**Benchtop contact oven for DTF transfer film**

**Who and why**
- Small garment printers must melt the adhesive powder on printed film before pressing it.
- One sheet lies powder side up on a heated surface under a hinged lid.

**Use**
- Prints up to 550 x 340 mm.
- Surface at 120 °C, within 5 °C across the print, and ready within 6 minutes from 20 °C.
- Temperature and remaining time readable from above by a standing operator.
- One gloved hand lifts the lid with 25 N at most. It stays up by itself from 70° on.
- Fumes leave upward to the shop's extractor. A gloved finger adjusts the flow.

**Bench and supply**
- Shut: 750 wide, 600 deep and 170 mm high at most. Open: 150 mm free behind the body at most.
- One person carries it: 17 kg at most.
- 110 V outlet, 12 A at most, through a detachable cord with an IEC 60320 C13 plug.

**Safety and service**
- If the control sticks on, heating stops and stays off until a technician resets it. No spot on the heated surface passes 210 °C.
- Touchable metal: 0.1 ohm at most to the inlet's earth pin.
- Loose powder and drips stay away from the wiring.
- Leaning on the open lid bends nothing.
- Wiring can be reached with the heated surface in place.

**Making it**
- 2,000 a year, middle-priced.
- We are a sheet-metal shop that wires and assembles by hand. There is no budget for press tools the size of the body.

---

## What the brief fixes

12 A at 110 V allows 1,320 W. I take 1,200 W, or 10.9 A. The cases that shape the rest are warm-up, cool edges, the plate's growth, the lid's weight and somebody leaning on the open lid.

## Four choices

| Question | Taken | Weighed, and why it loses |
|---|---|---|
| Heat source | Silicone heater mat bonded under a 2.28 mm aluminium plate | Rod elements heat in lines, so they need a thicker plate to spread the heat. At 6 mm it adds 2.6 kg, making about 17.5 kg, and the plate alone takes 5.3 minutes to heat before any losses |
| Controls | Flat-topped box ahead of the front wall, at the right | Beside the plate, the 100 mm bezel makes the oven about 814 wide. In the front wall, the display can't be read from above |
| Holding the lid | Two torque hinges, 1.5 N m each | Friction that holds at every angle must match the lid's 7.1 N m, and lifting then takes 14.2 / 0.487 = 29 N. A prop needs a second hand |
| Insulation | 20 mm | 40 mm raises the oven from 151 to 171 mm |

## A plate that heats evenly and can grow

The plate is 650 x 406, which leaves 50 mm beyond the print at each end and 33 at front and rear. It weighs 1.6 kg. Plate and mat take about 2.1 kJ/K, so 100 K needs 210 kJ, or 3 minutes at 1,200 W before losses.

Edges lose more heat than the middle, so the mat is wound about twice as densely in its outer 30 mm. The thermocouple sits at the centre. The cut-out and earth studs stand at x = 292, outside the print's edge at 275, with their heads flush.

From 20 to 130 °C a corner screw point, 372 mm from the centre, moves 372 x 23.8e-6 x 110 = 1.0 mm. Eight shoulder screws therefore stand in slots that point at the centre, with 1.5 mm of travel and 0.5 of play all round. The 1 mm shoulder seats on its post over a 0.83 mm land, so the plate stays free by 0.17. The heads lie 0.08 below the surface.

## Keeping powder and heat off the wiring

A steel pan closes the body from wall to wall under the plate. Two 10 mm layers of glass-wool felt fill its well. The relay, terminal block and cable ties hang below it, over a 464 x 348 service opening. Leads pass through three grommets.

From below, the pan would hide the nuts of the sensor and earth lugs under the plate. It therefore has a 25 mm hole under each, shut by a blind silicone plug that pulls out downwards. The service opening sits right of the middle and ends 16 mm past the earth stud's centre; at 4 mm its edge would foul the 7 mm nut driver, which is about 10 mm thick.

The relay drops about 1.1 V, so it loses 12 W at 10.9 A. It gets a finned sink and a slotted cover beneath.

## A lid that lifts easily and stays up

The lid is 0.91 mm steel. Level, its weight gives 7.1 N m about the pins. With 3 N m of hinge friction, lifting takes 10.1 / 0.487 = 21 N. The shell's 1.21 mm sheet would use up the whole 25 N.

The lid balances at 82° and holds itself from 57°. The hinges stop it at 100°, where it reaches 123 mm behind the rear wall. At 105° it would reach 161.

Pushed further, a loose oven should start to tip at about 33 N on the handle, an estimate to be tested. The lid's own weight, past its balance, adds 2.2 N m, so each hinge then carries (33 x 0.487 + 2.2) / 2 = 9 N m. Channels inside the rear wall and angles inside the lid are meant to take this, because the thin sheets alone would yield.

Anyone leaning on the lid can push harder than 33 N and would tip a loose oven's hot plate over, so a bracket near the front of each side wall holds the base to the bench. Its two wood screws undo from above, as the wiring is reached from below. The nuts that hold it to the wall sit 32 mm above the bench; at 40 they would catch the pan as it swings in. The handle stands about 580 mm above the bench and the brackets 390 ahead of the rear feet, so each newton past 33 pulls each bracket with 580 / 390 / 2 = 0.74 N. At 250 N that is 161 N, which bends the bracket's 1.9 mm foot at about 54 N/mm², well below yield. Tipping no longer caps the load on the lid, and hinges, channels and angles must still be worked out for a full lean.

The lid rests on the front rim and stays 1 mm clear of the rear one. The side walls end 10 mm below it to let air in. Fumes leave through six ports, about 700 mm² in all, under a rotary shutter.

## Pieces and processes

No body piece needs a press tool. Only the small vent dish is drawn.

| Piece | Material | Process | What it asks |
|---|---|---|---|
| Base shell, control box | steel DC01, 1.21 | laser, brake, weld, powder | one bend radius; masked threads |
| Pan, lid | steel DC01, 0.91 | the same | corner reliefs; lid flanges that clear the punch |
| Hinge channels | steel DC01, 1.9 | laser, brake | holes clear of bends |
| Hinge angles | mild steel S235, 2.66 | laser, brake, drill | holes near the bend come last |
| Bottom cover | galvanised DX51D, 0.76 | turret punch | like slots, wide webs |
| Handle plate | galvanised DX51D, 1.21 | laser | flat |
| Bench brackets | galvanised DX51D, 1.9 | laser, brake | holes clear of the bend |
| Hot plate | aluminium 5052-H32 | router, PTFE coat | round corners, a land under each recess |
| Blanket | felt (glass wool) | steel-rule die | no thin webs |
| Heat sink | aluminium 6063-T6 | sawn profile, tapped | constant section |
| Handle | stainless 304 rod | bend, tap, polish | generous bends |
| Vent dish | stainless 304, 0.61 | press, pierce | shallow, sloping wall |
| Vent shutter | stainless 304, 0.61 | laser, form tabs | tabs from port waste |
| Feet | EPDM | compression mould | taper |

## Bought parts

- Controller with timer, in an IEC 61554 cut-out, and a 25 A solid-state relay.
- C14 inlet with a 15 A fuse and a double-pole switch.
- Manual-reset cut-out, 170 °C, on the bare plate in a window of the mat.
- Heater mat, thermocouple, torque hinges, terminal block and fasteners, with four 4 mm wood screws for the bench.

## Order of assembly

1. Clinch the nuts into the shell's blank and fold it. Weld in channels, control box and pan, then coat.
2. Fit grommets, pan plugs, inlet, relay and terminal block. Lay in the blankets.
3. Bond the mat to the plate and add sensor, cut-out and earth lead. Pass the leads through the grommets and screw the plate down.
4. Stand the base on its left side and wire it through the service opening. Fit controller, cover and feet.
5. Build the lid, masking its inside where the handle plate and the vent's nuts bear before it is coated. Hinge it on and fit its earth strap, since coated sheets and hinges are no sure earth path. Screw on the bench brackets.
6. Test earth, insulation, temperature and alarm.

## Check against the brief

- **Print size:** met. The surface clear of screw recesses is 622 x 378.
- **Within 5 °C:** to be tested, above all at the front right, where the mat has a window for the cut-out.
- **Warm-up:** to be tested; about 4.5 minutes expected.
- **Readable from above:** met. Two 34 x 17 mm displays, for temperature and time, face straight up ahead of the lid.
- **Lift:** met at 21 N, or 22 with friction 20% high.
- **Stays up from 70°:** met, from 57°, or 62° with friction 20% low. Below about 57° the lid falls, braked but not held, and can trap a hand on the hot plate. It needs a damper that acts only on closing, its torque still to be worked out.
- **Fumes:** the shutter adjusts by finger; flow and finger force to be tested.
- **Shut size:** met, 714 x about 530 x 151 with the bench brackets.
- **Room behind:** met, 123 mm.
- **Mass:** met, 14.9 kg.
- **Supply:** met with the mat at its nominal 1,200 W, 10.9 A through a C14 inlet rated 15 A at 125 V. A mat 10% over would draw about 12 A, the whole allowance, so its order must set a closer tolerance. IEC 60320 itself allows only 10 A, so the cord too needs the North American 15 A rating.
- **Stuck control:** the cut-out latches off. The hottest spot, about 190 °C expected, is to be tested.
- **Earth:** to be tested, above all at the handle and vent, which have no bonds of their own. The coat insulates, so the lid is masked where the handle plate and the vent's nuts bear, and their screws carry the earth path.
- **Powder and drips:** to be tested. The grommets' open bores lie under the plate behind 2 mm collars, which won't stop a flood. If anything gets through, the bores need seals round their leads.
- **Leaning on the lid:** open. The 9 N m per hinge holds only for an oven that is free to tip, and the brackets stop that; the full lean is still to be worked out and then tested, above all at the bought hinges' stops.
- **Access to wiring:** met. Once the base is off its brackets, the wiring below the pan is reached through the bottom cover; the controller is drawn up out of its cut-out to reach its terminals. The sensor and earth lugs under the plate are undone with a nut driver through the pan's two plugged holes, with the heater's lead held aside at the earth lug.
- **2,000 a year without large press tools:** met for the tools, as only the 96 mm vent dish is drawn. Whether the shop has the hours for 2,000 is still to be worked out.
- **Cost:** not costed. Parts and labour must be priced before release to show whether the oven is middle-priced.

Trade-offs I accept:

- There is no latch or seal, so the side gaps lose some heat.
- The timer only beeps; the plate stays hot.
- A full A2 sheet, 420 wide, overhangs the plate by 7 mm at front and rear and rides up on the rims, which are 414 apart. It must be trimmed.

I have yet to put two changes into the model that follows: hinge parts for a full lean, and the lid's damper. Both hold up its release, as both guard people.

design.py (build123d, millimetres) builds the pieces and their assembly, and ends with product, the parts list, where each made piece names the folder of its shop programs. Its other words: bodies: what moves as one, the first standing still; joins: how the copies of a body hold; joints: a tree, each at 0 in the pose drawn; holds_by: the pair that keeps a setting, or hand, or load; stops: copies that meet at the end of a range; order: each copy with the way it comes from, and how far; show: about six seconds of the product at work; yearly: how many are made in a year; spec: the ratings, loads, sizes and flows of such a product; turn: leaves its place by turning; harnesses: wires and cables with their ends, holds and runs, cut to length. Part 1 of 2:

FILE: design.py
"""Benchtop contact oven for DTF transfer film: 110 V, 1,200 W, 130 C."""
from math import atan2, degrees, radians, sqrt, tan

from build123d import *


# Sheet gauges and folds
SHELL, SHEET, LIGHT, STAINLESS = 1.21, 0.91, 0.76, 0.61
BEND_R, SEAM, STUB = 1.2, 0.2, 4  # inside radius; gap at a welded corner; leg of a root bend
COAT = 0.1  # room for the powder on one face

# Fasteners
CLEAR_M3, CLEAR_M4, CLINCH_M3, CLINCH_M4 = 3.4, 4.5, 4.2, 5.4
NUT_M4, WASHER_T, SPRING_T, LUG_T, LUG_L = 3.2, 0.8, 0.5, 0.8, 16
TAB, TAB_L = (6.3, 0.8), 8  # IEC 61210 tab for a push-on receptacle
STRAP_STUD_L, CUTOUT_STUD_L, STUD_L, STUD_FLANGE, STUD_FLANGE_T = 6, 8, 12, 5.5, 0.7

# Base
WIDTH, DEPTH, HEIGHT = 670, 450, 93
RIGHT, REAR = WIDTH / 2, DEPTH / 2
RIM, SIDE_DROP, REAR_DROP = 18, 10, 1  # the rear rim stays clear of the lid, which rests on the front one
BOX_ROOT, BOX_OUT = 140, 62  # the control box leaves the front wall here, at 45 degrees
FOOT_H, FOOT_D, FOOT_TIP, FOOT_WEB, FOOT_IN = 15, 24, 17, 5, 18
FEET = [(i * (RIGHT - FOOT_IN), j * (REAR - FOOT_IN)) for i in (-1, 1) for j in (-1, 1)]
BRACKET_L, BRACKET_H, BRACKET_OUT, BRACKET_T, BRACKET_Y = 50, 50, 22, 1.9, -180  # they hold the base to the bench
BRACKET_PITCH, BRACKET_SCREW_Z, BENCH_SCREW_OUT = 30, 32, 14  # the pan swings in above the nuts
COVER_L, COVER_W, COVER_X, COVER_LAP = 500, 384, 76, 18  # far enough right for a driver below the plate's earth stud
COVER_HOLES = [(i * (COVER_L - COVER_LAP) / 2, j * (COVER_W - COVER_LAP) / 2)
               for i in (-1, 0, 1) for j in (-1, 0, 1) if i or j]
SLOT_L, SLOT_W, SLOT_PITCH, SLOT_COUNT, SLOT_FIELD = 40, 4, (55, 12), (8, 4), 130

# Hot plate and heater
PLATE_L, PLATE_W, PLATE_T, PLATE_R, PLATE_EDGE = 650, 406, 2.28, 2, 8
SHOULDER_D, SHOULDER_L, HEAD_D, HEAD_H, SCREW_L = 4, 1, 8, 1.2, 5  # the plate's shoulder screws
GROWTH, PLAY, RECESS = 1.5, 0.5, 1.45  # the plate's slots: travel, play all round, depth for the head
POST_D, POST_H, POST_TAP, PAN_DROP, PAN_LAP = 7.1, 10, 7.5, 16, 14
POSTS = [(i * (PLATE_L / 2 - PLATE_EDGE), j * (PLATE_W / 2 - PLATE_EDGE))
         for i in (-1, 0, 1) for j in (-1, 0, 1) if i or j]
MAT_L, MAT_W, MAT_T, PATCH_T = 640, 396, 1.5, 3
STUD_X, CUTOUT_Y, CUTOUT_PITCH, BOND_Y = 292, -155, 25, -112  # three flush studs by the plate's right edge
CUTOUT_STUDS = [(STUD_X, CUTOUT_Y + i * CUTOUT_PITCH / 2) for i in (-1, 1)]
CUTOUT_D, CUTOUT_H, CUTOUT_POLES, LEADS_Y = 15.5, 13, 11, -76
BLANKET_L, BLANKET_W, BLANKET_T = 616, 368, 10  # two soft layers
GROMMETS = [(38, 0), (STUD_X, LEADS_Y), (STUD_X, CUTOUT_Y)]  # sensor; heater and earth; cut-out and its button
PLUGS = [(0, 0), (STUD_X, BOND_Y)]  # below the nuts of the sensor and of the plate's earth lug
GROMMET_HOLE, GROMMET_D = 25, 30  # the bore takes the cut-out's two insulated receptacles

# Lid, handle, hinges and vent
LID_W, LID_H, BEVEL, RETURN = 674, 40, 13, 20
SIDE_RETURN = 14  # narrower than the front flange so that the brake's punch passes
HANDLE_D, HANDLE_PITCH, HANDLE_OUT, HANDLE_R, HANDLE_Z, HANDLE_TAP = 6.35, 96, 32, 9.5, 21.5, 10
HINGE_X, HINGE_SIZE, HINGE_T, HINGE_PITCH, HINGE_SEAT, HINGE_PIN = 232, 40, 5, 25, 1.8, 4
LID_OPEN, STOP_W, STOP_RADII = 100, 8, (5.5, 14)  # the hinges' stop, 18 degrees past the lid's balance
HINGE_SCREWS = [i * HINGE_X + j * HINGE_PITCH / 2 for i in (-1, 1) for j in (-1, 1)]
CHANNEL_W, CHANNEL_H, CHANNEL_LIP, CHANNEL_T = 50, 87, 14, 1.9
ANGLE_L, ANGLE_H, ANGLE_FOOT, ANGLE_T, ANGLE_HOLE_Z = 140, 36, 18, 2.66, HINGE_PITCH / 2 - SHEET
STRAP_X, STRAP_Z, SLEEVE_OUT = -162, (-24, 12), 6  # the studs of the lid's earth strap, and its sleeves
VENT_D, VENT_MOUTH, VENT_FLOOR, VENT_DEPTH, VENT_CIRCLE = 96, 70, 62, 7, 81
PORTS, PORT_RADII, PORT_ANGLE = 6, (10, 25), 26
RIVET_HOLE, PIVOT_D, PIVOT_L, PIVOT_HEAD = 4.2, 6, 1.5, 10  # the shutter turns on a rivet's shoulder
GRIP_RADII, GRIP_H = (17.5, 23), 6.5
VENT_SCREWS = PolarLocations(VENT_CIRCLE / 2, 3, start_angle=60).local_locations

# Electrical units
INLET_X, INLET_Z, INLET_PITCH, INLET_FLANGE, INLET_FACE = 292, 43, 40, 3, 4
INLET_BODY, SWITCH_TABS = (49, 27.5, 20), (10, 12)  # the switch's tabs: in to out, pole to pole
INLET_PINS = [(12.8, -7, -1), (16.8, 0, 2), (12.8, 7, -1)]  # IEC 60320 C14: poles 14 apart, earth offset by 4, leading by 3
INLET_BLADE, BLADE_L, SOCKET_DEPTH = (4, 2), 22, 17
ROCKER_X, ROCKER_Z, ROCKER_KEEL, ROCKER_SWING = -14.2, 1, 3, 24
PANEL_X, PANEL_Y, BEZEL, KEYPAD_SUNK = 262, -255, (100, 52, 5), 1.5
PANEL, PANEL_CUT = (92, 45), (92.4, 45.3)  # IEC 61554 cut-out: 92 +0.8 by 45 +0.6
PANEL_DEPTH, PANEL_CATCH = 60, 0.8
PANEL_PAIRS, PANEL_PITCH = [(i * 31, -12) for i in (-1, 0, 1)], 9.5  # M3 terminals: sensor, relay, supply
DISPLAY, DISPLAYS, KEY_Y, KEY_PITCH = (34, 17), [(-21, 9), (21, 9)], -12, 11
RELAY_X, RELAY_Y, RELAY, RELAY_PITCH = 150, -10, (45, 58, 23), 47.6
RELAY_EAR, RELAY_POLES = 3, (28, 44)
SINK_W, SINK_L, SINK_BASE, SINK_PITCH, FIN_T, FIN_H, FIN_PITCH = 100, 84, 6, 70, 3, 22, 10

# Wiring under the pan, all of it over the service opening
EARTH_AT = (282, 70)
BLOCK_AT, BLOCK, BLOCK_POLES, BLOCK_PITCH = (255, 0), (40, 20), 11, 28
BLOCK_SKIRT, BLOCK_ENTRY, BLOCK_SEAT, BLOCK_TOP = 2, 4, 7, 12  # from the ends of its posts
TIE_BASE, TIE_SLOT = (10, 6, 6), (5.5, 2)
TIES = [(256, 120, 90), (222, -10, 90), (260, -150, 90), (191, 79, 20),  # x, y, heading: the mains loom
        (266, -85, 105), (286, -10, 90),  # cut-out lead; plate's earth lead
        (RELAY_X, -90, 90), (215, -150, 105), (90, -50, 125), (180, -150, 135)]  # relay drive; sensor lead

# Heights above the bench
RIM_Z = FOOT_H + HEIGHT
PAN_Z = RIM_Z - PAN_DROP
PLATE_Z = PAN_Z + POST_H
MAT_Z = PLATE_Z - MAT_T
PAN_FLOOR_Z = MAT_Z - 2 * BLANKET_T - SHEET

UP = (Align.CENTER, Align.CENTER, Align.MIN)
DOWN = (Align.CENTER, Align.CENTER, Align.MAX)


def fold(plane, points, sheet, start, end, radius=BEND_R):
    """Folded sheet between two stations; the points go anticlockwise round the outside of its bends."""
    with BuildPart() as folded:
        with BuildSketch(plane.offset(start)) as section:
            with BuildLine():
                Polyline(points)
                offset(amount=sheet, side=Side.LEFT)
            make_face()
            for corner in points[1:-1]:
                fillet(section.vertices().sort_by_distance(corner)[1], radius)
                fillet(section.vertices().sort_by_distance(corner)[0], radius + sheet)
        extrude(amount=end - start)
    return folded.part


def make_base_shell():  # its upright corners and ears are welded shut and ground
    r, inset = BEND_R + SHELL, SHELL + SEAM
    nose, slant = -REAR - BOX_OUT + inset, BOX_ROOT + inset * sqrt(2)
    ear, side, back = HEIGHT - inset, HEIGHT - SIDE_DROP, HEIGHT - REAR_DROP
    with BuildPart() as shell:
        with BuildSketch():  # floor, with a tongue under the control box
            Polygon((r - RIGHT, REAR - r), (r - RIGHT, r - REAR), (BOX_ROOT - r, r - REAR),
                    (BOX_ROOT - r, STUB - REAR), (slant, STUB - REAR), (slant, -REAR),
                    (slant + BOX_OUT - inset, nose), (RIGHT - r, nose), (RIGHT - r, REAR - r), align=None)
            with Locations((COVER_X, 0)):  # service opening
                RectangleRounded(COVER_L - 2 * COVER_LAP, COVER_W - 2 * COVER_LAP, 10, mode=Mode.SUBTRACT)
                with Locations(COVER_HOLES):
                    Circle(CLINCH_M4 / 2, mode=Mode.SUBTRACT)
            with Locations(FEET):
                Circle(CLINCH_M4 / 2, mode=Mode.SUBTRACT)
            with Locations((PANEL_X, PANEL_Y)), GridLocations(*SLOT_PITCH, 2, 3):  # air for the controller
                SlotOverall(SLOT_L, SLOT_W, mode=Mode.SUBTRACT)
        extrude(amount=SHELL)
        # rear and front walls with their rims
        add(fold(Plane.YZ, [(REAR - STUB, 0), (REAR, 0), (REAR, STUB)], SHELL, r - RIGHT, RIGHT - r))
        add(fold(Plane.YZ, [(REAR, r), (REAR, back), (REAR - RIM, back)], SHELL, -RIGHT, RIGHT))
        add(fold(Plane.YZ, [(-REAR, STUB), (-REAR, 0), (STUB - REAR, 0)], SHELL, r - RIGHT, BOX_ROOT - r))
        add(fold(Plane.YZ, [(RIM - REAR, HEIGHT), (-REAR, HEIGHT), (-REAR, r)], SHELL, -RIGHT, BOX_ROOT))
        # low side walls, whose ears close the ends of the rims
        add(fold(Plane.XZ, [(-RIGHT, STUB), (-RIGHT, 0), (STUB - RIGHT, 0)], SHELL, r - REAR, REAR - r))
        add(fold(Plane.XZ, [(RIGHT - STUB, 0), (RIGHT, 0), (RIGHT, STUB)], SHELL, r - REAR, -nose))
        for x, front in ((-RIGHT, inset - REAR), (RIGHT - SHELL, nose)):
            with BuildSketch(Plane.YZ.offset(x)) as wall:
                Polygon((front, r), (REAR - inset, r), (REAR - inset, back - inset), (REAR - RIM, back - inset),
                        (REAR - RIM, side), (RIM - REAR, side), (RIM - REAR, ear), (front, ear), align=None)
                ears = wall.vertices().filter_by_position(Axis.Y, side + 1, HEIGHT).sort_by(Axis.X)
                fillet([ears[0], ears[-1]], BEND_R - SEAM)
            extrude(amount=SHELL)
        with BuildSketch(Plane.XZ.offset(-REAR)):
            with Locations([(x, HEIGHT - HINGE_PITCH / 2) for x in HINGE_SCREWS]):
                Circle(CLEAR_M4 / 2)
            with Locations((INLET_X, INLET_Z)):
                RectangleRounded(INLET_BODY[0] + 0.6, INLET_BODY[1] + 0.6, 0.8)
                with GridLocations(0, INLET_PITCH, 1, 2):
                    Circle(CLINCH_M3 / 2)
        extrude(amount=SHELL, mode=Mode.SUBTRACT)
        with Locations(Plane.YZ), Locations((BRACKET_Y, BRACKET_SCREW_Z - FOOT_H)), GridLocations(BRACKET_PITCH, 0, 2, 1):
            Hole(CLINCH_M4 / 2)  # through both side walls
    return shell.part


def make_control_box():
    r, length, mitre = BEND_R + SHELL, RIGHT - BOX_ROOT, tan(radians(45 / 2))
    slanted = Plane((0, 0, 0), x_dir=(1, 1, 0), z_dir=(1, -1, 0))
    front = Plane((length, -BOX_OUT, 0), x_dir=(0, 1, 0), z_dir=(1, 0, 0))
    root, wall = [(STUB, HEIGHT), (0, HEIGHT), (0, 0)], BOX_OUT * sqrt(2)
    with BuildPart() as box:
        with BuildSketch(Plane.XY.offset(HEIGHT)):
            Polygon((0, RIM), (0, r), (r / sqrt(2), r / sqrt(2)), (BOX_OUT + r * mitre, r - BOX_OUT),
                    (length, r - BOX_OUT), (length, RIM), align=None)
            with Locations((PANEL_X - BOX_ROOT, PANEL_Y + REAR)):
                Rectangle(*PANEL_CUT, mode=Mode.SUBTRACT)
        extrude(amount=-SHELL)
        add(fold(slanted, root, SHELL, 0, wall - r * mitre - 0.5))
        add(fold(front, root, SHELL, BOX_OUT + r * mitre + 0.5 - length, 0))
        # both walls run on to the welded corner
        corner = (SHELL + SEAM) * mitre
        with BuildSketch(slanted.offset(wall - corner)):
            Rectangle(SHELL, HEIGHT - r, align=Align.MIN)
        extrude(amount=-STUB)
        with BuildSketch(front.offset(BOX_OUT + corner - length)):
            Rectangle(SHELL, HEIGHT - r, align=Align.MIN)
        extrude(amount=STUB)
    return box.part


def make_pan():  # shuts the oven off from the wiring; its corners are welded shut
    r, deep, inset = BEND_R + SHEET, PAN_FLOOR_Z - PAN_Z, SHEET + SEAM
    x, y = BLANKET_L / 2 + 2, BLANKET_W / 2 + 2
    side, back, top = RIGHT - SHELL, REAR - RIM + SHEET, PAN_DROP - SHELL
    with BuildPart() as pan:
        for plane, half, span in ((Plane.XZ, x, y), (Plane.YZ, y, x)):  # the well
            add(fold(plane, [(-half, -r), (-half, deep), (half, deep), (half, -r)], SHEET, r - span, span - r))
            add(fold(plane, [(half + STUB, 0), (half - SHEET, 0), (half - SHEET, -STUB)], SHEET, r - span, span - r))
            add(fold(plane, [(SHEET - half, -STUB), (SHEET - half, 0), (-half - STUB, 0)], SHEET, r - span, span - r))
            with BuildSketch(plane), Locations((0, deep / 2)), GridLocations(2 * half - SHEET, 0, 2, 1):
                Rectangle(SHEET, -deep - 2 * r)
            extrude(amount=span - inset, both=True)
        # side flanges turn down and lap the side walls
        reach = y + BEND_R - SEAM
        add(fold(Plane.XZ, [(side, -PAN_LAP), (side, 0), (x + BEND_R, 0)], SHEET, -reach, reach))
        add(fold(Plane.XZ, [(-x - BEND_R, 0), (-side, 0), (-side, -PAN_LAP)], SHEET, -reach, reach))
        # front and rear flanges run from wall to wall, and turn up against the rims
        add(fold(Plane.YZ, [(-back, top), (-back, -SHEET), (-y - BEND_R, -SHEET)], SHEET, -side, side))
        add(fold(Plane.YZ, [(y + BEND_R, -SHEET), (back, -SHEET), (back, top - REAR_DROP)], SHEET, -side, side))
        with Locations(GROMMETS + PLUGS):
            Hole(GROMMET_HOLE / 2)
    return pan.part


def make_hinge_channel():  # stiffens the rear wall behind a hinge, between its two bends
    x, screws = CHANNEL_W / 2, (HEIGHT + REAR_DROP - HINGE_PITCH) / 2
    section = [(x, -CHANNEL_LIP), (x, 0), (-x, 0), (-x, -CHANNEL_LIP)]
    with BuildPart() as channel:
        add(fold(Plane.XY, section, CHANNEL_T, -CHANNEL_H / 2, CHANNEL_H / 2, radius=CHANNEL_T))
        with Locations(Plane.XZ), Locations((0, screws)), GridLocations(HINGE_PITCH, 0, 2, 1):
            Hole(CLINCH_M4 / 2)
    return channel.part


def make_bottom_cover():
    with BuildPart() as cover:
        with BuildSketch():
            Rectangle(COVER_L, COVER_W)
            with Locations(COVER_HOLES):
                Circle(CLEAR_M4 / 2, mode=Mode.SUBTRACT)
            with GridLocations(0, 2 * SLOT_FIELD, 1, 2), GridLocations(*SLOT_PITCH, *SLOT_COUNT):
                SlotOverall(SLOT_L, SLOT_W, mode=Mode.SUBTRACT)
        extrude(amount=LIGHT)
    return cover.part


def make_bench_bracket():  # its foot's screws undo from above
    section = [(0, BRACKET_H), (0, 0), (BRACKET_OUT, 0)]
    with BuildPart() as bracket:
        add(fold(Plane.XZ, section, BRACKET_T, -BRACKET_L / 2, BRACKET_L / 2, radius=BRACKET_T))
        fillet([*bracket.edges().filter_by(Axis.X).sort_by(Axis.Z)[-2:],
                *bracket.edges().filter_by(Axis.Z).sort_by(Axis.X)[-2:]], 4)
        with Locations(Plane.YZ), Locations((0, BRACKET_SCREW_Z)), GridLocations(BRACKET_PITCH, 0, 2, 1):
            Hole(CLEAR_M4 / 2)
        with Locations((BENCH_SCREW_OUT, 0)), GridLocations(0, BRACKET_PITCH, 1, 2):
            Hole(CLEAR_M4 / 2)
    return bracket.part


def make_foot():
    with BuildPart() as foot:
        Cone(FOOT_TIP / 2, FOOT_D / 2, FOOT_H, align=UP)
        fillet(foot.edges().sort_by(Axis.Z)[0], 2)
        Cone(5.5, 5, FOOT_H - FOOT_WEB, align=UP, mode=Mode.SUBTRACT)  # screw recess
        Hole(CLEAR_M4 / 2)
    return foot.part


def make_hot_plate():
    slots = [Location((x, y), degrees(atan2(y, x))) * Pos(-GROWTH / 2, 0) for x, y in POSTS]  # it grows from its centre
    with BuildPart() as plate:
        with BuildSketch():
            RectangleRounded(PLATE_L, PLATE_W, PLATE_R)
            with Locations(slots):
                SlotCenterToCenter(GROWTH, SHOULDER_D + 2 * PLAY, mode=Mode.SUBTRACT)
        extrude(amount=PLATE_T)
        with BuildSketch(Plane.XY.offset(PLATE_T)), Locations(slots):
            SlotCenterToCenter(GROWTH, HEAD_D + 2 * PLAY)
        extrude(amount=-RECESS, mode=Mode.SUBTRACT)
        with Locations(CUTOUT_STUDS):  # M3 clinch studs
            Hole(3 / 2)
        with Locations((STUD_X, BOND_Y)):  # M4 clinch stud
            Hole(4 / 2)
    return plate.part


def make_blanket():
    room = GROMMET_D + 1
    with BuildPart() as blanket:
        with BuildSketch():
            RectangleRounded(BLANKET_L, BLANKET_W, 3)
            with Locations((GROMMETS[0][0] / 2, 0)):  # room for the sensor
                RectangleRounded(GROMMETS[0][0] + room, room, 5, mode=Mode.SUBTRACT)
            with Locations((STUD_X + 6, (CUTOUT_Y + LEADS_Y) / 2 - 2)):  # room for the cut-out, earth stud and leads
                RectangleRounded(room + 12, LEADS_Y - CUTOUT_Y + room + 4, 5, mode=Mode.SUBTRACT)
        extrude(amount=BLANKET_T)
    return blanket.part


def make_heat_sink():
    with BuildPart() as sink:
        with BuildSketch(Plane.XZ) as section:
            Rectangle(SINK_W, SINK_BASE, align=(Align.CENTER, Align.MIN))
            with Locations([(i * ((SINK_W - FIN_T) / 2 - n * FIN_PITCH), 0) for i in (-1, 1) for n in range(3)]):
                Rectangle(FIN_T, SINK_BASE + FIN_H, align=(Align.CENTER, Align.MIN))
            fillet(section.vertices(), 1)
        extrude(amount=SINK_L / 2, both=True)
        with GridLocations(0, RELAY_PITCH, 1, 2):  # M4
            Hole(2)
        with GridLocations(0, SINK_PITCH, 1, 2):
            Hole(CLEAR_M3 / 2)
    return sink.part


def make_lid():  # corners and mitres are welded shut and ground
    r, x, side = BEND_R + SHEET, LID_W / 2, REAR - SHEET - SEAM
    flat = x - BEVEL - r * tan(radians(45 / 2))  # where the top ends and the bevel's bend begins
    right = [(x - SIDE_RETURN, 0), (x, 0), (x, LID_H - BEVEL), (x - BEVEL, LID_H)]
    section = right + [(-u, v) for u, v in reversed(right)]
    mitre = Vector(SIDE_RETURN - r - 1, RETURN - r - 1)
    with BuildPart() as lid:
        add(fold(Plane.XZ, section, SHEET, -side, side))
        with GridLocations(0, DEPTH, 1, 2):  # reliefs for the front and rear walls and their flanges
            with Locations((0, 0, LID_H)):
                Box(2 * flat, 2 * (r + 0.5), 2 * r, mode=Mode.SUBTRACT)
            Box(LID_W + 2, 2 * r, 2 * r, mode=Mode.SUBTRACT)
        with BuildPart():  # rear wall and flange, mirrored to the front
            with BuildSketch(Plane.XZ.offset(-REAR)):
                Polygon((x, r), right[2], (x - BEVEL + r, LID_H - r),
                        (BEVEL - x - r, LID_H - r), (-x, LID_H - BEVEL), (-x, r), align=None)
            extrude(amount=SHEET)
            add(fold(Plane.YZ, [(REAR, LID_H - STUB), (REAR, LID_H), (REAR - STUB, LID_H)], SHEET, 1 - flat, flat - 1))
            add(fold(Plane.YZ, [(REAR - RETURN, 0), (REAR, 0), (REAR, STUB)], SHEET, r - x, x - r))
            mirror(about=Plane.XZ)
        with GridLocations(LID_W, DEPTH, 2, 2):  # corner reliefs and mitres of the flanges
            Box(2 * (r + 1), 2 * (r + 1), 2 * r, mode=Mode.SUBTRACT)
        with Locations([Location((i * (x - SIDE_RETURN), j * (REAR - RETURN)), i * j * degrees(atan2(mitre.Y, mitre.X)))
                        for i in (-1, 1) for j in (-1, 1)]):
            Box(2 * mitre.length + 1, SEAM, 2 * r, mode=Mode.SUBTRACT)
        with BuildSketch(Plane.XZ.offset(-REAR)):
            with Locations([(u, HINGE_PITCH / 2) for u in HINGE_SCREWS]):
                Circle(CLEAR_M4 / 2)
        with BuildSketch(Plane.XZ.offset(REAR - SHEET)):
            with Locations((-HANDLE_PITCH / 2, HANDLE_Z), (HANDLE_PITCH / 2, HANDLE_Z)):
                Circle(CLEAR_M4 / 2)
        extrude(amount=SHEET, mode=Mode.SUBTRACT)
        Hole(VENT_MOUTH / 2 + 2)
        with Locations(VENT_SCREWS):
            Hole(CLEAR_M3 / 2)
    return lid.part


def make_handle():
    x = HANDLE_PITCH / 2
    with BuildPart() as handle:
        with BuildLine():
            FilletPolyline((-x, 0), (-x, -HANDLE_OUT), (x, -HANDLE_OUT), (x, 0), radius=HANDLE_R)
        with BuildSketch(Plane.XZ), Locations((-x, 0)):
            Circle(HANDLE_D / 2)
        sweep()
        with Locations(Plane.XZ), Locations((-x, 0), (x, 0)):  # M4
            Cylinder(2, HANDLE_TAP, align=UP, mode=Mode.SUBTRACT)
    return handle.part


def make_handle_plate():  # spreads the handle's load over the lid's thin wall
    with BuildPart() as plate:
        with BuildSketch():
            RectangleRounded(HANDLE_PITCH + 24, 30, 3)
            with GridLocations(HANDLE_PITCH, 0, 2, 1):
                Circle(CLEAR_M4 / 2, mode=Mode.SUBTRACT)
        extrude(amount=SHELL)
    return plate.part


def make_hinge_angle():  # spreads a hinge's torque along the lid's rear wall and flange
    with BuildPart() as angle:
        add(fold(Plane.YZ, [(-ANGLE_FOOT, 0), (0, 0), (0, ANGLE_H)], ANGLE_T, -ANGLE_L / 2, ANGLE_L / 2, radius=ANGLE_T))
        with Locations(Plane.XZ), Locations((0, ANGLE_HOLE_Z)), GridLocations(HINGE_PITCH, 0, 2, 1):
            Hole(CLINCH_M4 / 2)
    return angle.part


def vent_ports(turn):
    """The ring of sector openings that dish and shutter share."""
    inner, outer = PORT_RADII
    with BuildSketch() as port:
        Circle(outer, arc_size=PORT_ANGLE, align=None)
        Circle(inner, mode=Mode.SUBTRACT)
        fillet(port.vertices(), 1.5)
    with BuildSketch() as ports, PolarLocations(0, PORTS, start_angle=turn - PORT_ANGLE / 2):
        add(port.sketch)
    return ports.sketch


def dish_section(run_out=0):
    """Floor, sloping wall, flange and beaded rim."""
    mid, rim = STAINLESS / 2, VENT_D / 2
    with BuildSketch() as section:
        with BuildLine():
            FilletPolyline((0, mid - VENT_DEPTH), (VENT_FLOOR / 2, mid - VENT_DEPTH), (VENT_MOUTH / 2, mid),
                           (rim - 4.5, mid), (rim - 2.7, mid + 1.1), (rim - 0.9, mid), (rim + run_out, mid), radius=1.6)
        trace(line_width=STAINLESS)
    return section.sketch


def make_vent_dish():
    with BuildPart() as dish:
        with BuildSketch(Plane.XZ):
            add(dish_section())
        revolve()
        with BuildSketch():
            add(vent_ports(0))
        extrude(amount=-VENT_DEPTH, mode=Mode.SUBTRACT)
        Hole(RIVET_HOLE / 2)
        with Locations(VENT_SCREWS):
            Hole(CLEAR_M3 / 2)
    return dish.part


def make_vent_shutter():
    r, turn = BEND_R + STAINLESS, 180 / PORTS
    with BuildPart() as shutter:
        with BuildSketch():
            Circle(VENT_FLOOR / 2 - 1.5)
            add(vent_ports(turn), mode=Mode.SUBTRACT)
            Circle(PIVOT_D / 2 + 0.15, mode=Mode.SUBTRACT)
        extrude(amount=STAINLESS)
        with PolarLocations(0, 2, start_angle=turn - PORT_ANGLE / 2):  # finger tabs, bent up out of two ports
            add(fold(Plane.YZ, [(-STUB, 0), (r, 0), (r, GRIP_H)], STAINLESS, *GRIP_RADII))
        fillet(shutter.edges().group_by(Axis.Z)[-1].sort_by(SortBy.LENGTH)[:4], 2)
    return shutter.part


# Bought units

def make_heater_mat():  # 0.9 W/cm2 in its outer 30 mm and round the cut-out, 0.4 in the middle
    with BuildPart() as mat:
        with BuildSketch():
            Rectangle(MAT_L, MAT_W)
            with Locations([*POSTS, (STUD_X, BOND_Y)]):
                Circle(POST_D, mode=Mode.SUBTRACT)
            with Locations((LUG_L / 2, 0)):  # sensor and cut-out lie on the bare plate
                SlotOverall(36, 16, mode=Mode.SUBTRACT)
            with Locations((STUD_X, CUTOUT_Y)):
                RectangleRounded(CUTOUT_D + 3, CUTOUT_PITCH + 12, 5, mode=Mode.SUBTRACT)
        extrude(amount=MAT_T)
        with Locations((STUD_X, LEADS_Y)):  # the patch over its two leads
            Cylinder(9, PATCH_T, align=DOWN)
    return mat.part


def make_hinge_leaf():
    knuckle, face = HINGE_SIZE / 4, Vector(0, -1).rotate(Axis.Z, (180 - LID_OPEN) / 2)
    near, far = STOP_RADII
    with BuildPart() as leaf:
        with Locations((0, 0, -HINGE_T)):
            Box(HINGE_SIZE, HINGE_T, HINGE_SIZE / 2 - HINGE_T, align=(Align.CENTER, Align.MAX, Align.MAX))
        chamfer(leaf.faces().sort_by(Axis.Y)[-1].edges().sort_by(Axis.Z)[:3], 1.5)
        for x, wide in ((SEAM - knuckle, knuckle - 2 * SEAM), (knuckle + SEAM, knuckle - SEAM)):
            with BuildSketch(Plane.YZ.offset(x)):
                RegularPolygon(4.5, 8, major_radius=False, rotation=22.5)
                Rectangle(HINGE_T, HINGE_T, align=Align.MAX)
                Circle(HINGE_PIN / 2, mode=Mode.SUBTRACT)
            extrude(amount=wide)
        with BuildSketch(Plane.YZ):  # the stop, which meets that of the other leaf
            Polygon((0, -near), (0, 2 - HINGE_SIZE / 2), face * far, face * near, align=None)
        extrude(amount=STOP_W / 2, both=True)
        with Locations(Plane.XZ.rotated((0, 0, 180))), Locations((0, -HINGE_PITCH / 2)):
            with GridLocations(HINGE_PITCH, 0, 2, 1):
                CounterBoreHole(CLEAR_M4 / 2, 5.25, HINGE_T - HINGE_SEAT)
    return leaf.part


def make_hinge_pin():
    with BuildPart() as pin:
        Cylinder(HINGE_PIN / 2, HINGE_SIZE, rotation=(0, 90, 0))
    return pin.part


def drawer_outline(play):
    with BuildSketch() as outline:
        Rectangle(8.6 + play, 25 + play)
        with Locations((4.3, 0)):
            Rectangle(4 + play, 9 + play)
    return outline.sketch


def make_inlet():
    with BuildPart() as inlet:
        with BuildSketch() as flange:
            Polygon((29.5, -14), (29.5, 14), (0, 25), (-29.5, 14), (-29.5, -14), (0, -25), align=None)
            fillet(flange.vertices(), 2.5)
        extrude(amount=INLET_FLANGE)
        with BuildSketch():
            RectangleRounded(55, 28.5, 2)
        extrude(amount=INLET_FACE)
        with BuildSketch():
            RectangleRounded(*INLET_BODY[:2], 1)
        extrude(amount=-INLET_BODY[2])
        with BuildSketch(Plane.XY.offset(INLET_FACE)) as socket:  # IEC 60320 C14, for a C13 plug
            Polygon((6.6, -12.2), (18.5, -12.2), (23, -7.3), (23, 7.3), (18.5, 12.2), (6.6, 12.2), align=None)
            fillet(socket.vertices(), 1.5)
            add(drawer_outline(0.6))
        extrude(amount=-SOCKET_DEPTH, mode=Mode.SUBTRACT)
        with Locations((ROCKER_X, 0, ROCKER_Z - ROCKER_KEEL)):
            Box(16.6, 22.6, 10, align=UP, mode=Mode.SUBTRACT)
        with Locations(INLET_PINS):
            Box(*INLET_BLADE, 2 * INLET_BODY[2], align=DOWN, mode=Mode.SUBTRACT)
        with Locations((ROCKER_X, 0, -INLET_BODY[2])), GridLocations(*SWITCH_TABS, 2, 2):
            Box(*TAB, TAB_L, align=DOWN)
        with Locations((0, 0, INLET_FLANGE)), GridLocations(0, INLET_PITCH, 1, 2):
            CounterSinkHole(CLEAR_M3 / 2, 5.6 / 2, counter_sink_angle=90)
    return inlet.part


def make_inlet_pin():  # in the live one the fuse lies between blade and tab
    with BuildPart() as pin:
        Box(*INLET_BLADE, BLADE_L, align=DOWN)
        chamfer(pin.faces().sort_by(Axis.Z)[-1].edges(), 0.5)
        with Locations((0, 0, -BLADE_L)):
            Box(*TAB, TAB_L, align=DOWN)
    return pin.part


def make_fuse_drawer():
    with BuildPart() as drawer:
        with BuildSketch():
            add(drawer_outline(0))
        extrude(amount=-SOCKET_DEPTH)
    return drawer.part


def make_rocker():
    half = ROCKER_SWING / 2
    keel = -ROCKER_KEEL * sqrt(1 + tan(radians(half)) ** 2)
    heel = keel + 10.3 * tan(radians(half))
    with BuildPart() as rocker:
        with BuildSketch(Plane.YZ) as section:
            Polygon((0, keel), (10.3, heel), (9.5, 5), (0, 4.2), (-9.5, 5), (-10.3, heel), align=None, rotation=half)
            fillet(section.vertices().sort_by_distance((0, keel))[0], ROCKER_KEEL)
        extrude(amount=15.6 / 2, both=True)
    return rocker.part


def make_controller():
    length, width, barb = PANEL[0] - 0.4, PANEL[1] - 0.4, PANEL_CUT[0] / 2 + PANEL_CATCH
    panel = SHELL + 2 * COAT
    with BuildPart() as controller:
        Box(*BEZEL, align=UP)
        chamfer(controller.faces().sort_by(Axis.Z)[-1].edges(), 1)
        with Locations((0, 0, BEZEL[2])):
            Box(*PANEL, KEYPAD_SUNK, align=DOWN, mode=Mode.SUBTRACT)
        Box(length, width, PANEL_DEPTH, align=DOWN)
        with BuildSketch(Plane.XZ):  # spring clips that catch under the panel
            Polygon((length / 2, -panel), (length / 2, -8), (barb, -2), (barb, -panel), align=None)
            mirror(about=Plane.YZ)
        extrude(amount=6, both=True)
        with Locations((0, 0, -0.2)), GridLocations(length - 5, 0, 2, 1):
            Box(2, width, 20, align=DOWN, mode=Mode.SUBTRACT)
        with Locations([(x, y, -PANEL_DEPTH) for x, y in PANEL_PAIRS]):  # screw terminals between barriers
            with GridLocations(PANEL_PITCH, 0, 3, 1):
                Box(1.2, 12, 6, align=DOWN)
            with Locations((0, 0, -LUG_T)), GridLocations(PANEL_PITCH, 0, 2, 1):
                add(make_pan_screw(3, LUG_T), rotation=(180, 0, 0))
    return controller.part


def make_keypad():
    with BuildPart() as keypad:
        with BuildSketch():
            Rectangle(*PANEL)
            with Locations(DISPLAYS):
                Rectangle(*DISPLAY, mode=Mode.SUBTRACT)
        extrude(amount=1)
        with Locations([(x, KEY_Y) for x, _ in DISPLAYS]), GridLocations(KEY_PITCH, 0, 3, 1):
            Cylinder(4, 2.2, align=UP)
        fillet(keypad.edges().group_by(Axis.Z)[-1], 0.6)
    return keypad.part


def make_display():
    with BuildPart() as display:
        Box(*DISPLAY, 1, align=UP)
    return display.part


def make_relay():
    with BuildPart() as relay:
        Box(*RELAY, align=UP)
        with GridLocations(0, RELAY_PITCH, 1, 2):
            Hole(CLEAR_M4 / 2)
            with Locations((0, 0, RELAY_EAR)):
                Box(11, 11, RELAY[2], align=UP, mode=Mode.SUBTRACT)
        with Locations((0, 0, RELAY[2] + LUG_T)), GridLocations(*RELAY_POLES, 2, 2):
            add(make_pan_screw(4, LUG_T))
    return relay.part


def make_terminal_block():
    with BuildPart() as block:
        with BuildSketch(Plane.XY.offset(-BLOCK_SKIRT)):
            RectangleRounded(*BLOCK, 2)
        extrude(amount=BLOCK_SKIRT + BLOCK_TOP)
        with GridLocations(BLOCK_PITCH, 0, 2, 1):  # recesses that set it on its posts
            Cone(POST_D / 2 + 0.8, POST_D / 2 + 0.3, BLOCK_SKIRT, align=DOWN, mode=Mode.SUBTRACT)
        with Locations((0, 0, BLOCK_ENTRY)), GridLocations(BLOCK_POLES, BLOCK[1], 2, 2):  # wire entries
            Cylinder(2.5, BLOCK[1] - 4, rotation=(90, 0, 0), mode=Mode.SUBTRACT)
        with Locations((0, 0, BLOCK_TOP)):
            with GridLocations(BLOCK_POLES, BLOCK[1] / 2, 2, 2):  # sunk, slotted clamping screws
                Hole(2.5, 3)
                Box(0.8, 4, 4, align=DOWN, mode=Mode.SUBTRACT)
            with GridLocations(BLOCK_PITCH, 0, 2, 1):
                CounterBoreHole(CLEAR_M3 / 2, 3.25, BLOCK_TOP - BLOCK_SEAT)
    return block.part


def make_cutout():
    with BuildPart() as cutout:
        with BuildSketch():
            SlotCenterToCenter(CUTOUT_PITCH, 8)
            with GridLocations(CUTOUT_PITCH, 0, 2, 1):
                Circle(CLEAR_M3 / 2, mode=Mode.SUBTRACT)
        extrude(amount=LUG_T)
        Cylinder(CUTOUT_D / 2, CUTOUT_H, align=UP)
        with Locations((0, 0, CUTOUT_H)):
            Cylinder(2, 5, align=UP)  # reset button
            with GridLocations(0, CUTOUT_POLES, 1, 2):
                Box(*TAB, TAB_L, align=UP)
    return cutout.part


def make_lug(thread, barrel=4):
    with BuildPart() as lug:
        Cylinder(thread, LUG_T, align=UP)
        Box(LUG_L - 6, 3, LUG_T, align=(Align.MIN, Align.CENTER, Align.MIN))
        with Locations((LUG_L, 0, barrel / 2 + 0.2)):
            Cylinder(barrel / 2, 8, rotation=(0, 90, 0), align=DOWN)
        Hole(thread / 2 + 0.15)
    return lug.part


def make_sleeve():  # keeps the strap from bending at its crimp
    with BuildPart() as sleeve:
        Cylinder(2.5, 5.5, align=DOWN)
        Cone(2.5, 1.9, SLEEVE_OUT, align=UP)
        Cylinder(3.92 / 2, 5.5, align=DOWN, mode=Mode.SUBTRACT)  # tight on the lug's barrel
        Hole(2.9 / 2)  # shrunk onto the strap
    return sleeve.part


def make_grommet():
    with BuildPart() as grommet:
        Cylinder(GROMMET_D / 2, 2, align=UP)
        Cylinder(GROMMET_HOLE / 2, SHEET, align=DOWN)
        with Locations((0, 0, -SHEET)):
            Cone(GROMMET_HOLE / 2 - 0.5, GROMMET_HOLE / 2 + 0.8, 3, align=DOWN)
        Hole(GROMMET_HOLE / 2 - 2)
    return grommet.part


def make_pan_plug():  # a blind grommet, pushed in from below
    with BuildPart() as plug:
        add(make_grommet())
        with Locations((0, 0, -SHEET - 1)):
            Cylinder(GROMMET_HOLE / 2 - 1, 2, align=DOWN)
    return plug.part


def make_tie_base():  # a cable tie goes through its slot and round the wires on its back
    with BuildPart() as base:
        Box(*TIE_BASE, align=UP)
        fillet(base.faces().sort_by(Axis.Z)[-1].edges(), 1)
        with Locations((0, 0, TIE_BASE[2] / 2)):
            Box(TIE_SLOT[0], TIE_BASE[1], TIE_SLOT[1], mode=Mode.SUBTRACT)
    return base.part


def cross_recess(thread):
    with BuildPart() as recess:
        Cone(0.2 * thread, 0.55 * thread, 0.5 * thread, align=DOWN)
        with PolarLocations(0, 4), Locations((thread / 8, thread / 8)):
            Box(thread, thread, thread, align=(Align.MIN, Align.MIN, Align.CENTER), mode=Mode.SUBTRACT)
    return recess.part


def make_pan_screw(thread, length):
    head, high = {3: (5.6, 2.4), 4: (8, 3.1)}[thread]
    with BuildPart() as screw:
        Cylinder(head / 2, high, align=UP)
        fillet(screw.edges().sort_by(Axis.Z)[-1], high / 2)
        Cylinder(thread / 2, length, align=DOWN)
        with Locations((0, 0, high)):
            add(cross_recess(thread), mode=Mode.SUBTRACT)
    return screw.part


def make_inlet_screw():
    thread, length, head, rim = 3, 8, 5.6, 0.35
    with BuildPart() as screw:
        Cone(thread / 2, head / 2, (head - thread) / 2, align=DOWN)
        Cylinder(head / 2, rim, align=UP)
        with Locations((0, 0, rim)):
            Cylinder(thread / 2, length, align=DOWN)
            add(cross_recess(thread), mode=Mode.SUBTRACT)
    return screw.part


def make_shoulder_screw():  # it seats on the post and leaves the plate 0.17 to slide in
    with BuildPart() as screw:
        Cylinder(3 / 2, SCREW_L, align=DOWN)
        Cylinder(SHOULDER_D / 2, SHOULDER_L, align=UP)
        with Locations((0, 0, SHOULDER_L)):
            Cylinder(HEAD_D / 2, HEAD_H, align=UP)
        with BuildSketch(Plane.XY.offset(SHOULDER_L + HEAD_H)):
            RegularPolygon(1, 6, major_radius=False)
        extrude(amount=-1.5, mode=Mode.SUBTRACT)
    return screw.part


def make_nut(thread):
    flats, high = {3: (5.5, 2.4), 4: (7, NUT_M4)}[thread]
    with BuildPart() as nut:
        with BuildSketch():
            RegularPolygon(flats / 2, 6, major_radius=False)
            Circle(thread / 2, mode=Mode.SUBTRACT)
        extrude(amount=high)
    return nut.part


def make_clinch_nut(thread):
    body, high, shank = {3: (6.3, 1.5, CLINCH_M3), 4: (7.9, 2, CLINCH_M4)}[thread]
    with BuildPart() as nut:
        Cylinder(body / 2, high, align=UP)
        Cylinder(shank / 2, 0.9, align=DOWN)
        Hole(thread / 2)
    return nut.part


def make_ring(outside, bore, high):
    with BuildPart() as ring:
        Cylinder(outside / 2, high, align=UP)
        Hole(bore / 2)
    return ring.part


def make_post():
    with BuildPart() as post:
        Cylinder((POST_D + 1.4) / 2, STUD_FLANGE_T, align=UP)
        Cylinder(POST_D / 2, POST_H, align=UP)
        with Locations((0, 0, POST_H)):
            Hole(3 / 2, POST_TAP)
    return post.part


def make_weld_stud(length):
    with BuildPart() as stud:
        Cylinder(STUD_FLANGE / 2, STUD_FLANGE_T, align=UP)
        Cylinder(2, length, align=UP)
    return stud.part


def make_clinch_stud(thread, length):
    with BuildPart() as stud:
        Cylinder(thread / 2, length, align=UP)
    return stud.part


def make_rivet():  # its shoulder stands on the dish, and its hollow tail is rolled over underneath
    with BuildPart() as rivet:
        with Locations((0, 0, PIVOT_L)):
            Cylinder(PIVOT_HEAD / 2, 1.2, align=UP)
        fillet(rivet.edges().sort_by(Axis.Z)[-1], 0.8)
        Cylinder(PIVOT_D / 2, PIVOT_L, align=UP)
        Cylinder(2, STAINLESS, align=DOWN)
        with Locations((0, 0, -STAINLESS)):
            Cylinder(3.2, 0.8, align=DOWN)
        fillet(rivet.edges().sort_by(Axis.Z)[0], 0.6)
        Cylinder(1.4, 2, align=DOWN, mode=Mode.SUBTRACT)
    return rivet.part


# Places
FLIP, TO_REAR, TO_FRONT = Rot(180, 0, 0), Rot(-90, 0, 0), Rot(90, 0, 0)
LUG_END = (LUG_L, 0, 2.2)
HINGE_AXIS = (0, REAR + HINGE_T, RIM_Z)
at_hinges = [Pos(HINGE_AXIS) * Pos(x, 0, 0) for x in (-HINGE_X, HINGE_X)]
at_hinge_screws = [Pos(x, REAR, RIM_Z + i * HINGE_PITCH / 2) for i in (-1, 1) for x in HINGE_SCREWS]
at_handle = Pos(0, SHEET - REAR, RIM_Z + HANDLE_Z) * TO_REAR
at_handle_screws = [at_handle * Pos(i * HANDLE_PITCH / 2, 0, SHELL) for i in (-1, 1)]
at_vent = Pos(0, 0, RIM_Z + LID_H)
at_shutter = at_vent * Pos(0, 0, STAINLESS - VENT_DEPTH)
at_inlet = Plane((INLET_X, REAR, FOOT_H + INLET_Z), x_dir=(-1, 0, 0), z_dir=(0, 1, 0)).location
at_inlet_screws = [at_inlet * Pos(0, i * INLET_PITCH / 2) for i in (-1, 1)]
at_rocker = at_inlet * Pos(ROCKER_X, 0, ROCKER_Z)
at_panel = Pos(PANEL_X, PANEL_Y, RIM_Z)
at_sink = Pos(RELAY_X, RELAY_Y, PAN_FLOOR_Z - POST_H) * Rot(0, 180, 0)  # terminals down, over the service opening
at_sink_screws = [at_sink * Pos(0, i * SINK_PITCH / 2) for i in (-1, 1)]
at_block = Pos(*BLOCK_AT, PAN_FLOOR_Z - POST_H) * FLIP
at_block_screws = [at_block * Pos(i * BLOCK_PITCH / 2, 0) for i in (-1, 1)]
at_ties = [Location((x, y, PAN_FLOOR_Z), heading) * FLIP for x, y, heading in TIES]
at_cover = [Pos(COVER_X + x, y, FOOT_H) for x, y in COVER_HOLES]
at_earth = Pos(*EARTH_AT, PAN_FLOOR_Z) * FLIP
at_bond = Pos(STUD_X, BOND_Y, PLATE_Z) * FLIP
at_strap = [Pos(STRAP_X, REAR, RIM_Z + z) * TO_REAR for z in STRAP_Z]
at_earth_lugs = [  # two under the pan, one between two nuts under the hot plate, and the ends of the lid's strap
    at_earth * Pos(0, 0, STUD_FLANGE_T) * Rot(0, 0, -90),
    at_earth * Pos(0, 0, STUD_FLANGE_T + LUG_T + SPRING_T + NUT_M4) * Rot(0, 0, 90),
    at_bond * Pos(0, 0, NUT_M4) * Rot(0, 0, -90),
    *[place * Pos(0, 0, STUD_FLANGE_T) * Rot(0, 0, 180) for place in at_strap]]
at_sleeves = [place * Pos(LUG_END) * Rot(0, 90, 0) for place in at_earth_lugs[3:]]
at_grommets = [Pos(x, y, PAN_FLOOR_Z + SHEET) for x, y in GROMMETS]
at_plugs = [Pos(x, y, PAN_FLOOR_Z) * FLIP for x, y in PLUGS]
at_brackets = [Pos(i * RIGHT, BRACKET_Y, 0) * Rot(0, 0, 90 - 90 * i) for i in (1, -1)]
at_bracket_screws = [place * Pos(0, j * BRACKET_PITCH / 2, BRACKET_SCREW_Z) * Rot(0, 90, 0)
                     for place in at_brackets for j in (-1, 1)]
at_sensor = Pos(0, 0, PLATE_Z) * FLIP
at_cutout = Pos(STUD_X, CUTOUT_Y, PLATE_Z) * FLIP * Rot(0, 0, 90)
at_cutout_studs = [Pos(x, y, PLATE_Z) * FLIP for x, y in CUTOUT_STUDS]

if __name__ == "__main__":
    foot, blanket, leaf, hinge_pin = make_foot(), make_blanket(), make_hinge_leaf(), make_hinge_pin()
    channel, angle = make_hinge_channel(), make_hinge_angle()
    tie_base, sleeve, strap_stud = make_tie_base(), make_sleeve(), make_weld_stud(STRAP_STUD_L)
    m4x6, m4x8, m4x10, m3x10, m3x12 = [make_pan_screw(*size) for size in ((4, 6), (4, 8), (4, 10), (3, 10), (3, 12))]
    spring_m4, spring_m3 = make_ring(9, 4.3, SPRING_T), make_ring(7, 3.2, SPRING_T)
    plate_screw, inlet_screw, stud_m3 = make_shoulder_screw(), make_inlet_screw(), make_clinch_stud(3, CUTOUT_STUD_L)

    nut_m4, nut_m3, clinch_m4, clinch_m3 = make_nut(4), make_nut(3), make_clinch_nut(4), make_clinch_nut(3)
    post, washer, stud = make_post(), make_ring(9, 4.3, WASHER_T), make_weld_stud(STUD_L)
    lug_m4, grommet, inlet_pin, display = make_lug(4), make_grommet(), make_inlet_pin(), make_display()
    plug, bench_bracket = make_pan_plug(), make_bench_bracket()
    assembly = Compound(children=[
        Pos(0, 0, FOOT_H) * make_base_shell(),  # Base shell-1
        Pos(BOX_ROOT, -REAR, FOOT_H) * make_control_box(),  # Control box-1
        Pos(0, 0, PAN_Z) * make_pan(),  # Pan-1
        *[Pos(x, y, PAN_Z) * post for x, y in POSTS],  # Post
        *[place * Pos(0, 0, -POST_H) * post for place in at_sink_screws + at_block_screws],  # Post
        *[Pos(x, y, FOOT_H + SHELL) * clinch_m4 for x, y in FEET],  # Floor nut
        *[place * Pos(0, 0, SHELL) * clinch_m4 for place in at_cover],  # Floor nut
        *[Pos(x, REAR - SHELL, FOOT_H + (HEIGHT - REAR_DROP) / 2) * channel for x in (-HINGE_X, HINGE_X)],  # Hinge channel
        *[Pos(x, REAR - SHEET, RIM_Z + SHEET) * angle for x in (-HINGE_X, HINGE_X)],  # Hinge angle
        *[place * Pos(0, -SHELL - CHANNEL_T, 0) * TO_FRONT * clinch_m4 for place in at_hinge_screws[:4]],  # Hinge nut
        *[place * Pos(0, -SHEET - ANGLE_T, 0) * TO_FRONT * clinch_m4 for place in at_hinge_screws[4:]],  # Hinge nut
        *[place * Pos(0, 0, -SHELL) * FLIP * clinch_m3 for place in at_inlet_screws],  # Inlet nut
        *[place * Pos(0, 0, -SHELL) * FLIP * clinch_m4 for place in at_bracket_screws],  # Bracket nut
        *[Pos(x, y) * foot for x, y in FEET],  # Foot
        *[Pos(x, y, FOOT_H - FOOT_WEB) * FLIP * washer for x, y in FEET],  # Washer
        *[Pos(x, y, FOOT_H - FOOT_WEB - WASHER_T) * FLIP * m4x10 for x, y in FEET],  # Foot screw
        Pos(COVER_X, 0, FOOT_H - LIGHT) * make_bottom_cover(),  # Bottom cover-1
        *[place * Pos(0, 0, -LIGHT) * FLIP * m4x6 for place in at_cover],  # Cover screw
        *[place * bench_bracket for place in at_brackets],  # Bench bracket
        *[place * Pos(0, 0, BRACKET_T) * m4x8 for place in at_bracket_screws],  # Bracket screw
        *[place * grommet for place in at_grommets],  # Grommet
        *[place * plug for place in at_plugs],  # Pan plug
        *[place * tie_base for place in at_ties],  # Tie base
        *[Pos(0, 0, MAT_Z - n * BLANKET_T) * blanket for n in (2, 1)],  # Blanket
        Pos(0, 0, PLATE_Z) * make_hot_plate(),  # Hot plate-1
        *[Pos(x, y, PLATE_Z) * plate_screw for x, y in POSTS],  # Plate screw
        Pos(0, 0, MAT_Z) * make_heater_mat(),  # Heater mat-1
        at_sensor * stud,  # Plate stud-1
        at_sensor * make_lug(6, barrel=3),  # Thermocouple-1
        at_sensor * Pos(0, 0, LUG_T) * spring_m4,  # Sensor washer-1
        at_sensor * Pos(0, 0, LUG_T + SPRING_T) * nut_m4,  # Sensor nut-1
        *[place * Pos(0, 0, -PLATE_T) * stud_m3 for place in at_cutout_studs],  # Cut-out stud
        at_cutout * make_cutout(),  # Thermal cut-out-1
        *[place * Pos(0, 0, LUG_T) * spring_m3 for place in at_cutout_studs],  # Cut-out washer
        *[place * Pos(0, 0, LUG_T + SPRING_T) * nut_m3 for place in at_cutout_studs],  # Cut-out nut
        at_bond * Pos(0, 0, -PLATE_T) * make_clinch_stud(4, STUD_L),  # Bond stud-1
        at_bond * nut_m4,  # Bond nut-1
        at_earth * stud,  # Earth stud-1
        *[place * strap_stud for place in at_strap],  # Strap stud
        *[place * lug_m4 for place in at_earth_lugs],  # Earth lug
        *[place * sleeve for place in at_sleeves],  # Strap sleeve
        *[place * Pos(0, 0, LUG_T) * spring_m4 for place in at_earth_lugs],  # Earth washer
        *[place * Pos(0, 0, LUG_T + SPRING_T) * nut_m4 for place in at_earth_lugs],  # Earth nut
        at_sink * make_heat_sink(),  # Heat sink-1
        at_sink * Pos(0, 0, SINK_BASE) * make_relay(),  # Relay-1
        *[at_sink * Pos(0, i * RELAY_PITCH / 2, SINK_BASE + RELAY_EAR) * m4x8 for i in (-1, 1)],  # Relay screw
        *[place * Pos(0, 0, SINK_BASE) * m3x12 for place in at_sink_screws],  # Sink screw
        at_block * make_terminal_block(),  # Terminal block-1
        *[place * Pos(0, 0, BLOCK_SEAT) * m3x12 for place in at_block_screws],  # Block screw
        at_inlet * make_inlet(),  # Mains inlet-1
        *[at_inlet * Pos(tip) * inlet_pin for tip in INLET_PINS],  # Inlet pin
        at_inlet * Pos(0, 0, INLET_FACE) * make_fuse_drawer(),  # Fuse drawer-1
        at_rocker * make_rocker(),  # Switch rocker-1
        *[place * Pos(0, 0, INLET_FLANGE) * inlet_screw for place in at_inlet_screws],  # Inlet screw
        at_panel * make_controller(),  # Controller-1
        at_panel * Pos(0, 0, BEZEL[2] - KEYPAD_SUNK) * make_keypad(),  # Keypad-1
        *[at_panel * Pos(x, y, BEZEL[2] - KEYPAD_SUNK) * display for x, y in DISPLAYS],  # LED display
        Pos(0, 0, RIM_Z) * make_lid(),  # Lid-1
        Pos(0, -REAR, RIM_Z + HANDLE_Z) * make_handle(),  # Handle-1
        at_handle * make_handle_plate(),  # Handle plate-1
        *[place * spring_m4 for place in at_handle_screws],  # Handle washer
        *[place * Pos(0, 0, SPRING_T) * m4x8 for place in at_handle_screws],  # Handle screw
        at_vent * make_vent_dish(),  # Vent dish-1
        at_shutter * make_vent_shutter(),  # Vent shutter-1
        at_shutter * Pos(0, 0, STAINLESS) * make_ring(PIVOT_HEAD, PIVOT_D + 0.4, PIVOT_L - STAINLESS),  # Wave washer-1
        at_shutter * make_rivet(),  # Vent rivet-1
        *[at_vent * place * Pos(0, 0, STAINLESS) * m3x10 for place in VENT_SCREWS],  # Vent screw
        *[at_vent * place * Pos(0, 0, -SHEET) * FLIP * nut_m3 for place in VENT_SCREWS],  # Vent nut
        *[place * leaf for place in at_hinges],  # Hinge base leaf
        *[place * Rot(0, 180, 0) * leaf for place in at_hinges],  # Hinge lid leaf
        *[place * hinge_pin for place in at_hinges],  # Hinge pin
        *[place * Pos(0, HINGE_SEAT, 0) * TO_REAR * m4x8 for place in at_hinge_screws],  # Hinge screw
    ])


def made(name, material, finish):
    return {name: {"folder": name.lower().replace(" ", "_"), "material": material, "finish": finish}}


def bought(what, finish, *names, **more):
    return {name: {"bought": what, "finish": finish, **more} for name in names}


def thread(male, d, start, end):
    return [{"male": male, "d": d, "pitch": {3: 0.5, 4: 0.7}[d], "from": [0, 0, start], "to": [0, 0, end]}]


def copies(name, last, first=1):
    return [f"{name}-{n}" for n in range(first, last + 1)]


def put(names, way, travel=30):
    return {"put": [names] if isinstance(names, str) else names, "from": way, "travel": travel}


def with_nuts(bracket, first):
    """A bracket takes its two clinch nuts on the bench, and is then welded in."""
    return [{"group": bracket, "steps": [{"put": [bracket]}, put(copies("Hinge nut", first + 1, first), AHEAD)]},
            put(f"@{bracket}", AHEAD)]


def earthed(n, way, travel=30):
    return [put(f"{name}-{n}", way, travel) for name in ("Earth lug", "Earth washer", "Earth nut")]


def strap_end(n):
    """A lug of the lid's strap takes its sleeve on the bench, and then goes on its stud."""
    return [{"group": f"strap end {n}", "steps": [{"put": [f"Earth lug-{n + 3}"]}, put(f"Strap sleeve-{n}", FROM_LEFT)]},
            put(f"@strap end {n}", BEHIND), *earthed(n + 3, BEHIND)[1:]]


def end(on, by, out, row, pins, **more):
    """Like terminals on one unit, each by the name of its pin; row is the way across a tab, or along a screw."""
    points = {pin: place.position for pin, place in pins.items()}
    middle = sum(points.values(), Vector()) / len(points)
    return {"on": on, "by": by, "at": middle, "out": out, "row": row, "pins": points, **more}


def lug(n, stud, **more):
    place = at_earth_lugs[n - 1] * Pos(LUG_END)
    return {"on": stud, "drawn": f"Earth lug-{n}", "by": "ring M4", "at": place.position, "out": Plane(place).x_dir, **more}


def tie(n, bundle, **more):
    """A heat-stabilised cable tie that holds a bundle of this diameter on its base."""
    place = at_ties[n - 1] * Pos(0, 0, TIE_BASE[2] + bundle / 2)
    return {f"tie{n}": {"tie": f"Tie base-{n}", "at": place.position, "along": Plane(place).x_dir, **more}}


def sleeved(n):
    """The lid's strap where a sleeve is shrunk onto it."""
    place = at_sleeves[n - 1] * Pos(0, 0, SLEEVE_OUT / 2)
    return {f"sleeve{n}": {"by": f"Strap sleeve-{n}", "at": place.position, "along": Plane(place).z_dir}}


def past(place, *offset):
    """Where the fitter leads a wire."""
    return place.position + Vector(offset)


ABOVE, BELOW, BEHIND, AHEAD, FROM_LEFT = (0, 0, 1), (0, 0, -1), (0, 1, 0), (0, -1, 0), (-1, 0, 0)
FROM_RIGHT = (1, 0, 0)
BLUE_GREY, CHARCOAL = "#6b7594 paint", "#24262c paint"
INLET = "IEC C14 inlet with 15 A fuse and lit double-pole rocker switch, 125 V 15 A"
CONTROLLER = "temperature and time controller with buzzer, 110 V 3 W, type K input, 12 V relay output"
HINGE = f"torque hinge 40 x 40, 1.5 N m, with a stop at {LID_OPEN} degrees"
MAT = f"silicone heater mat {MAT_L} x {MAT_W}, 110 V 1200 W, wire-wound, edge-loaded, with AWG14 PTFE leads"

# Terminals
TIE_BASES = copies("Tie base", len(TIES))
inlet_l, inlet_pe, inlet_n = [at_inlet * Pos(tip) * Pos(0, 0, -BLADE_L - TAB_L) for tip in INLET_PINS]
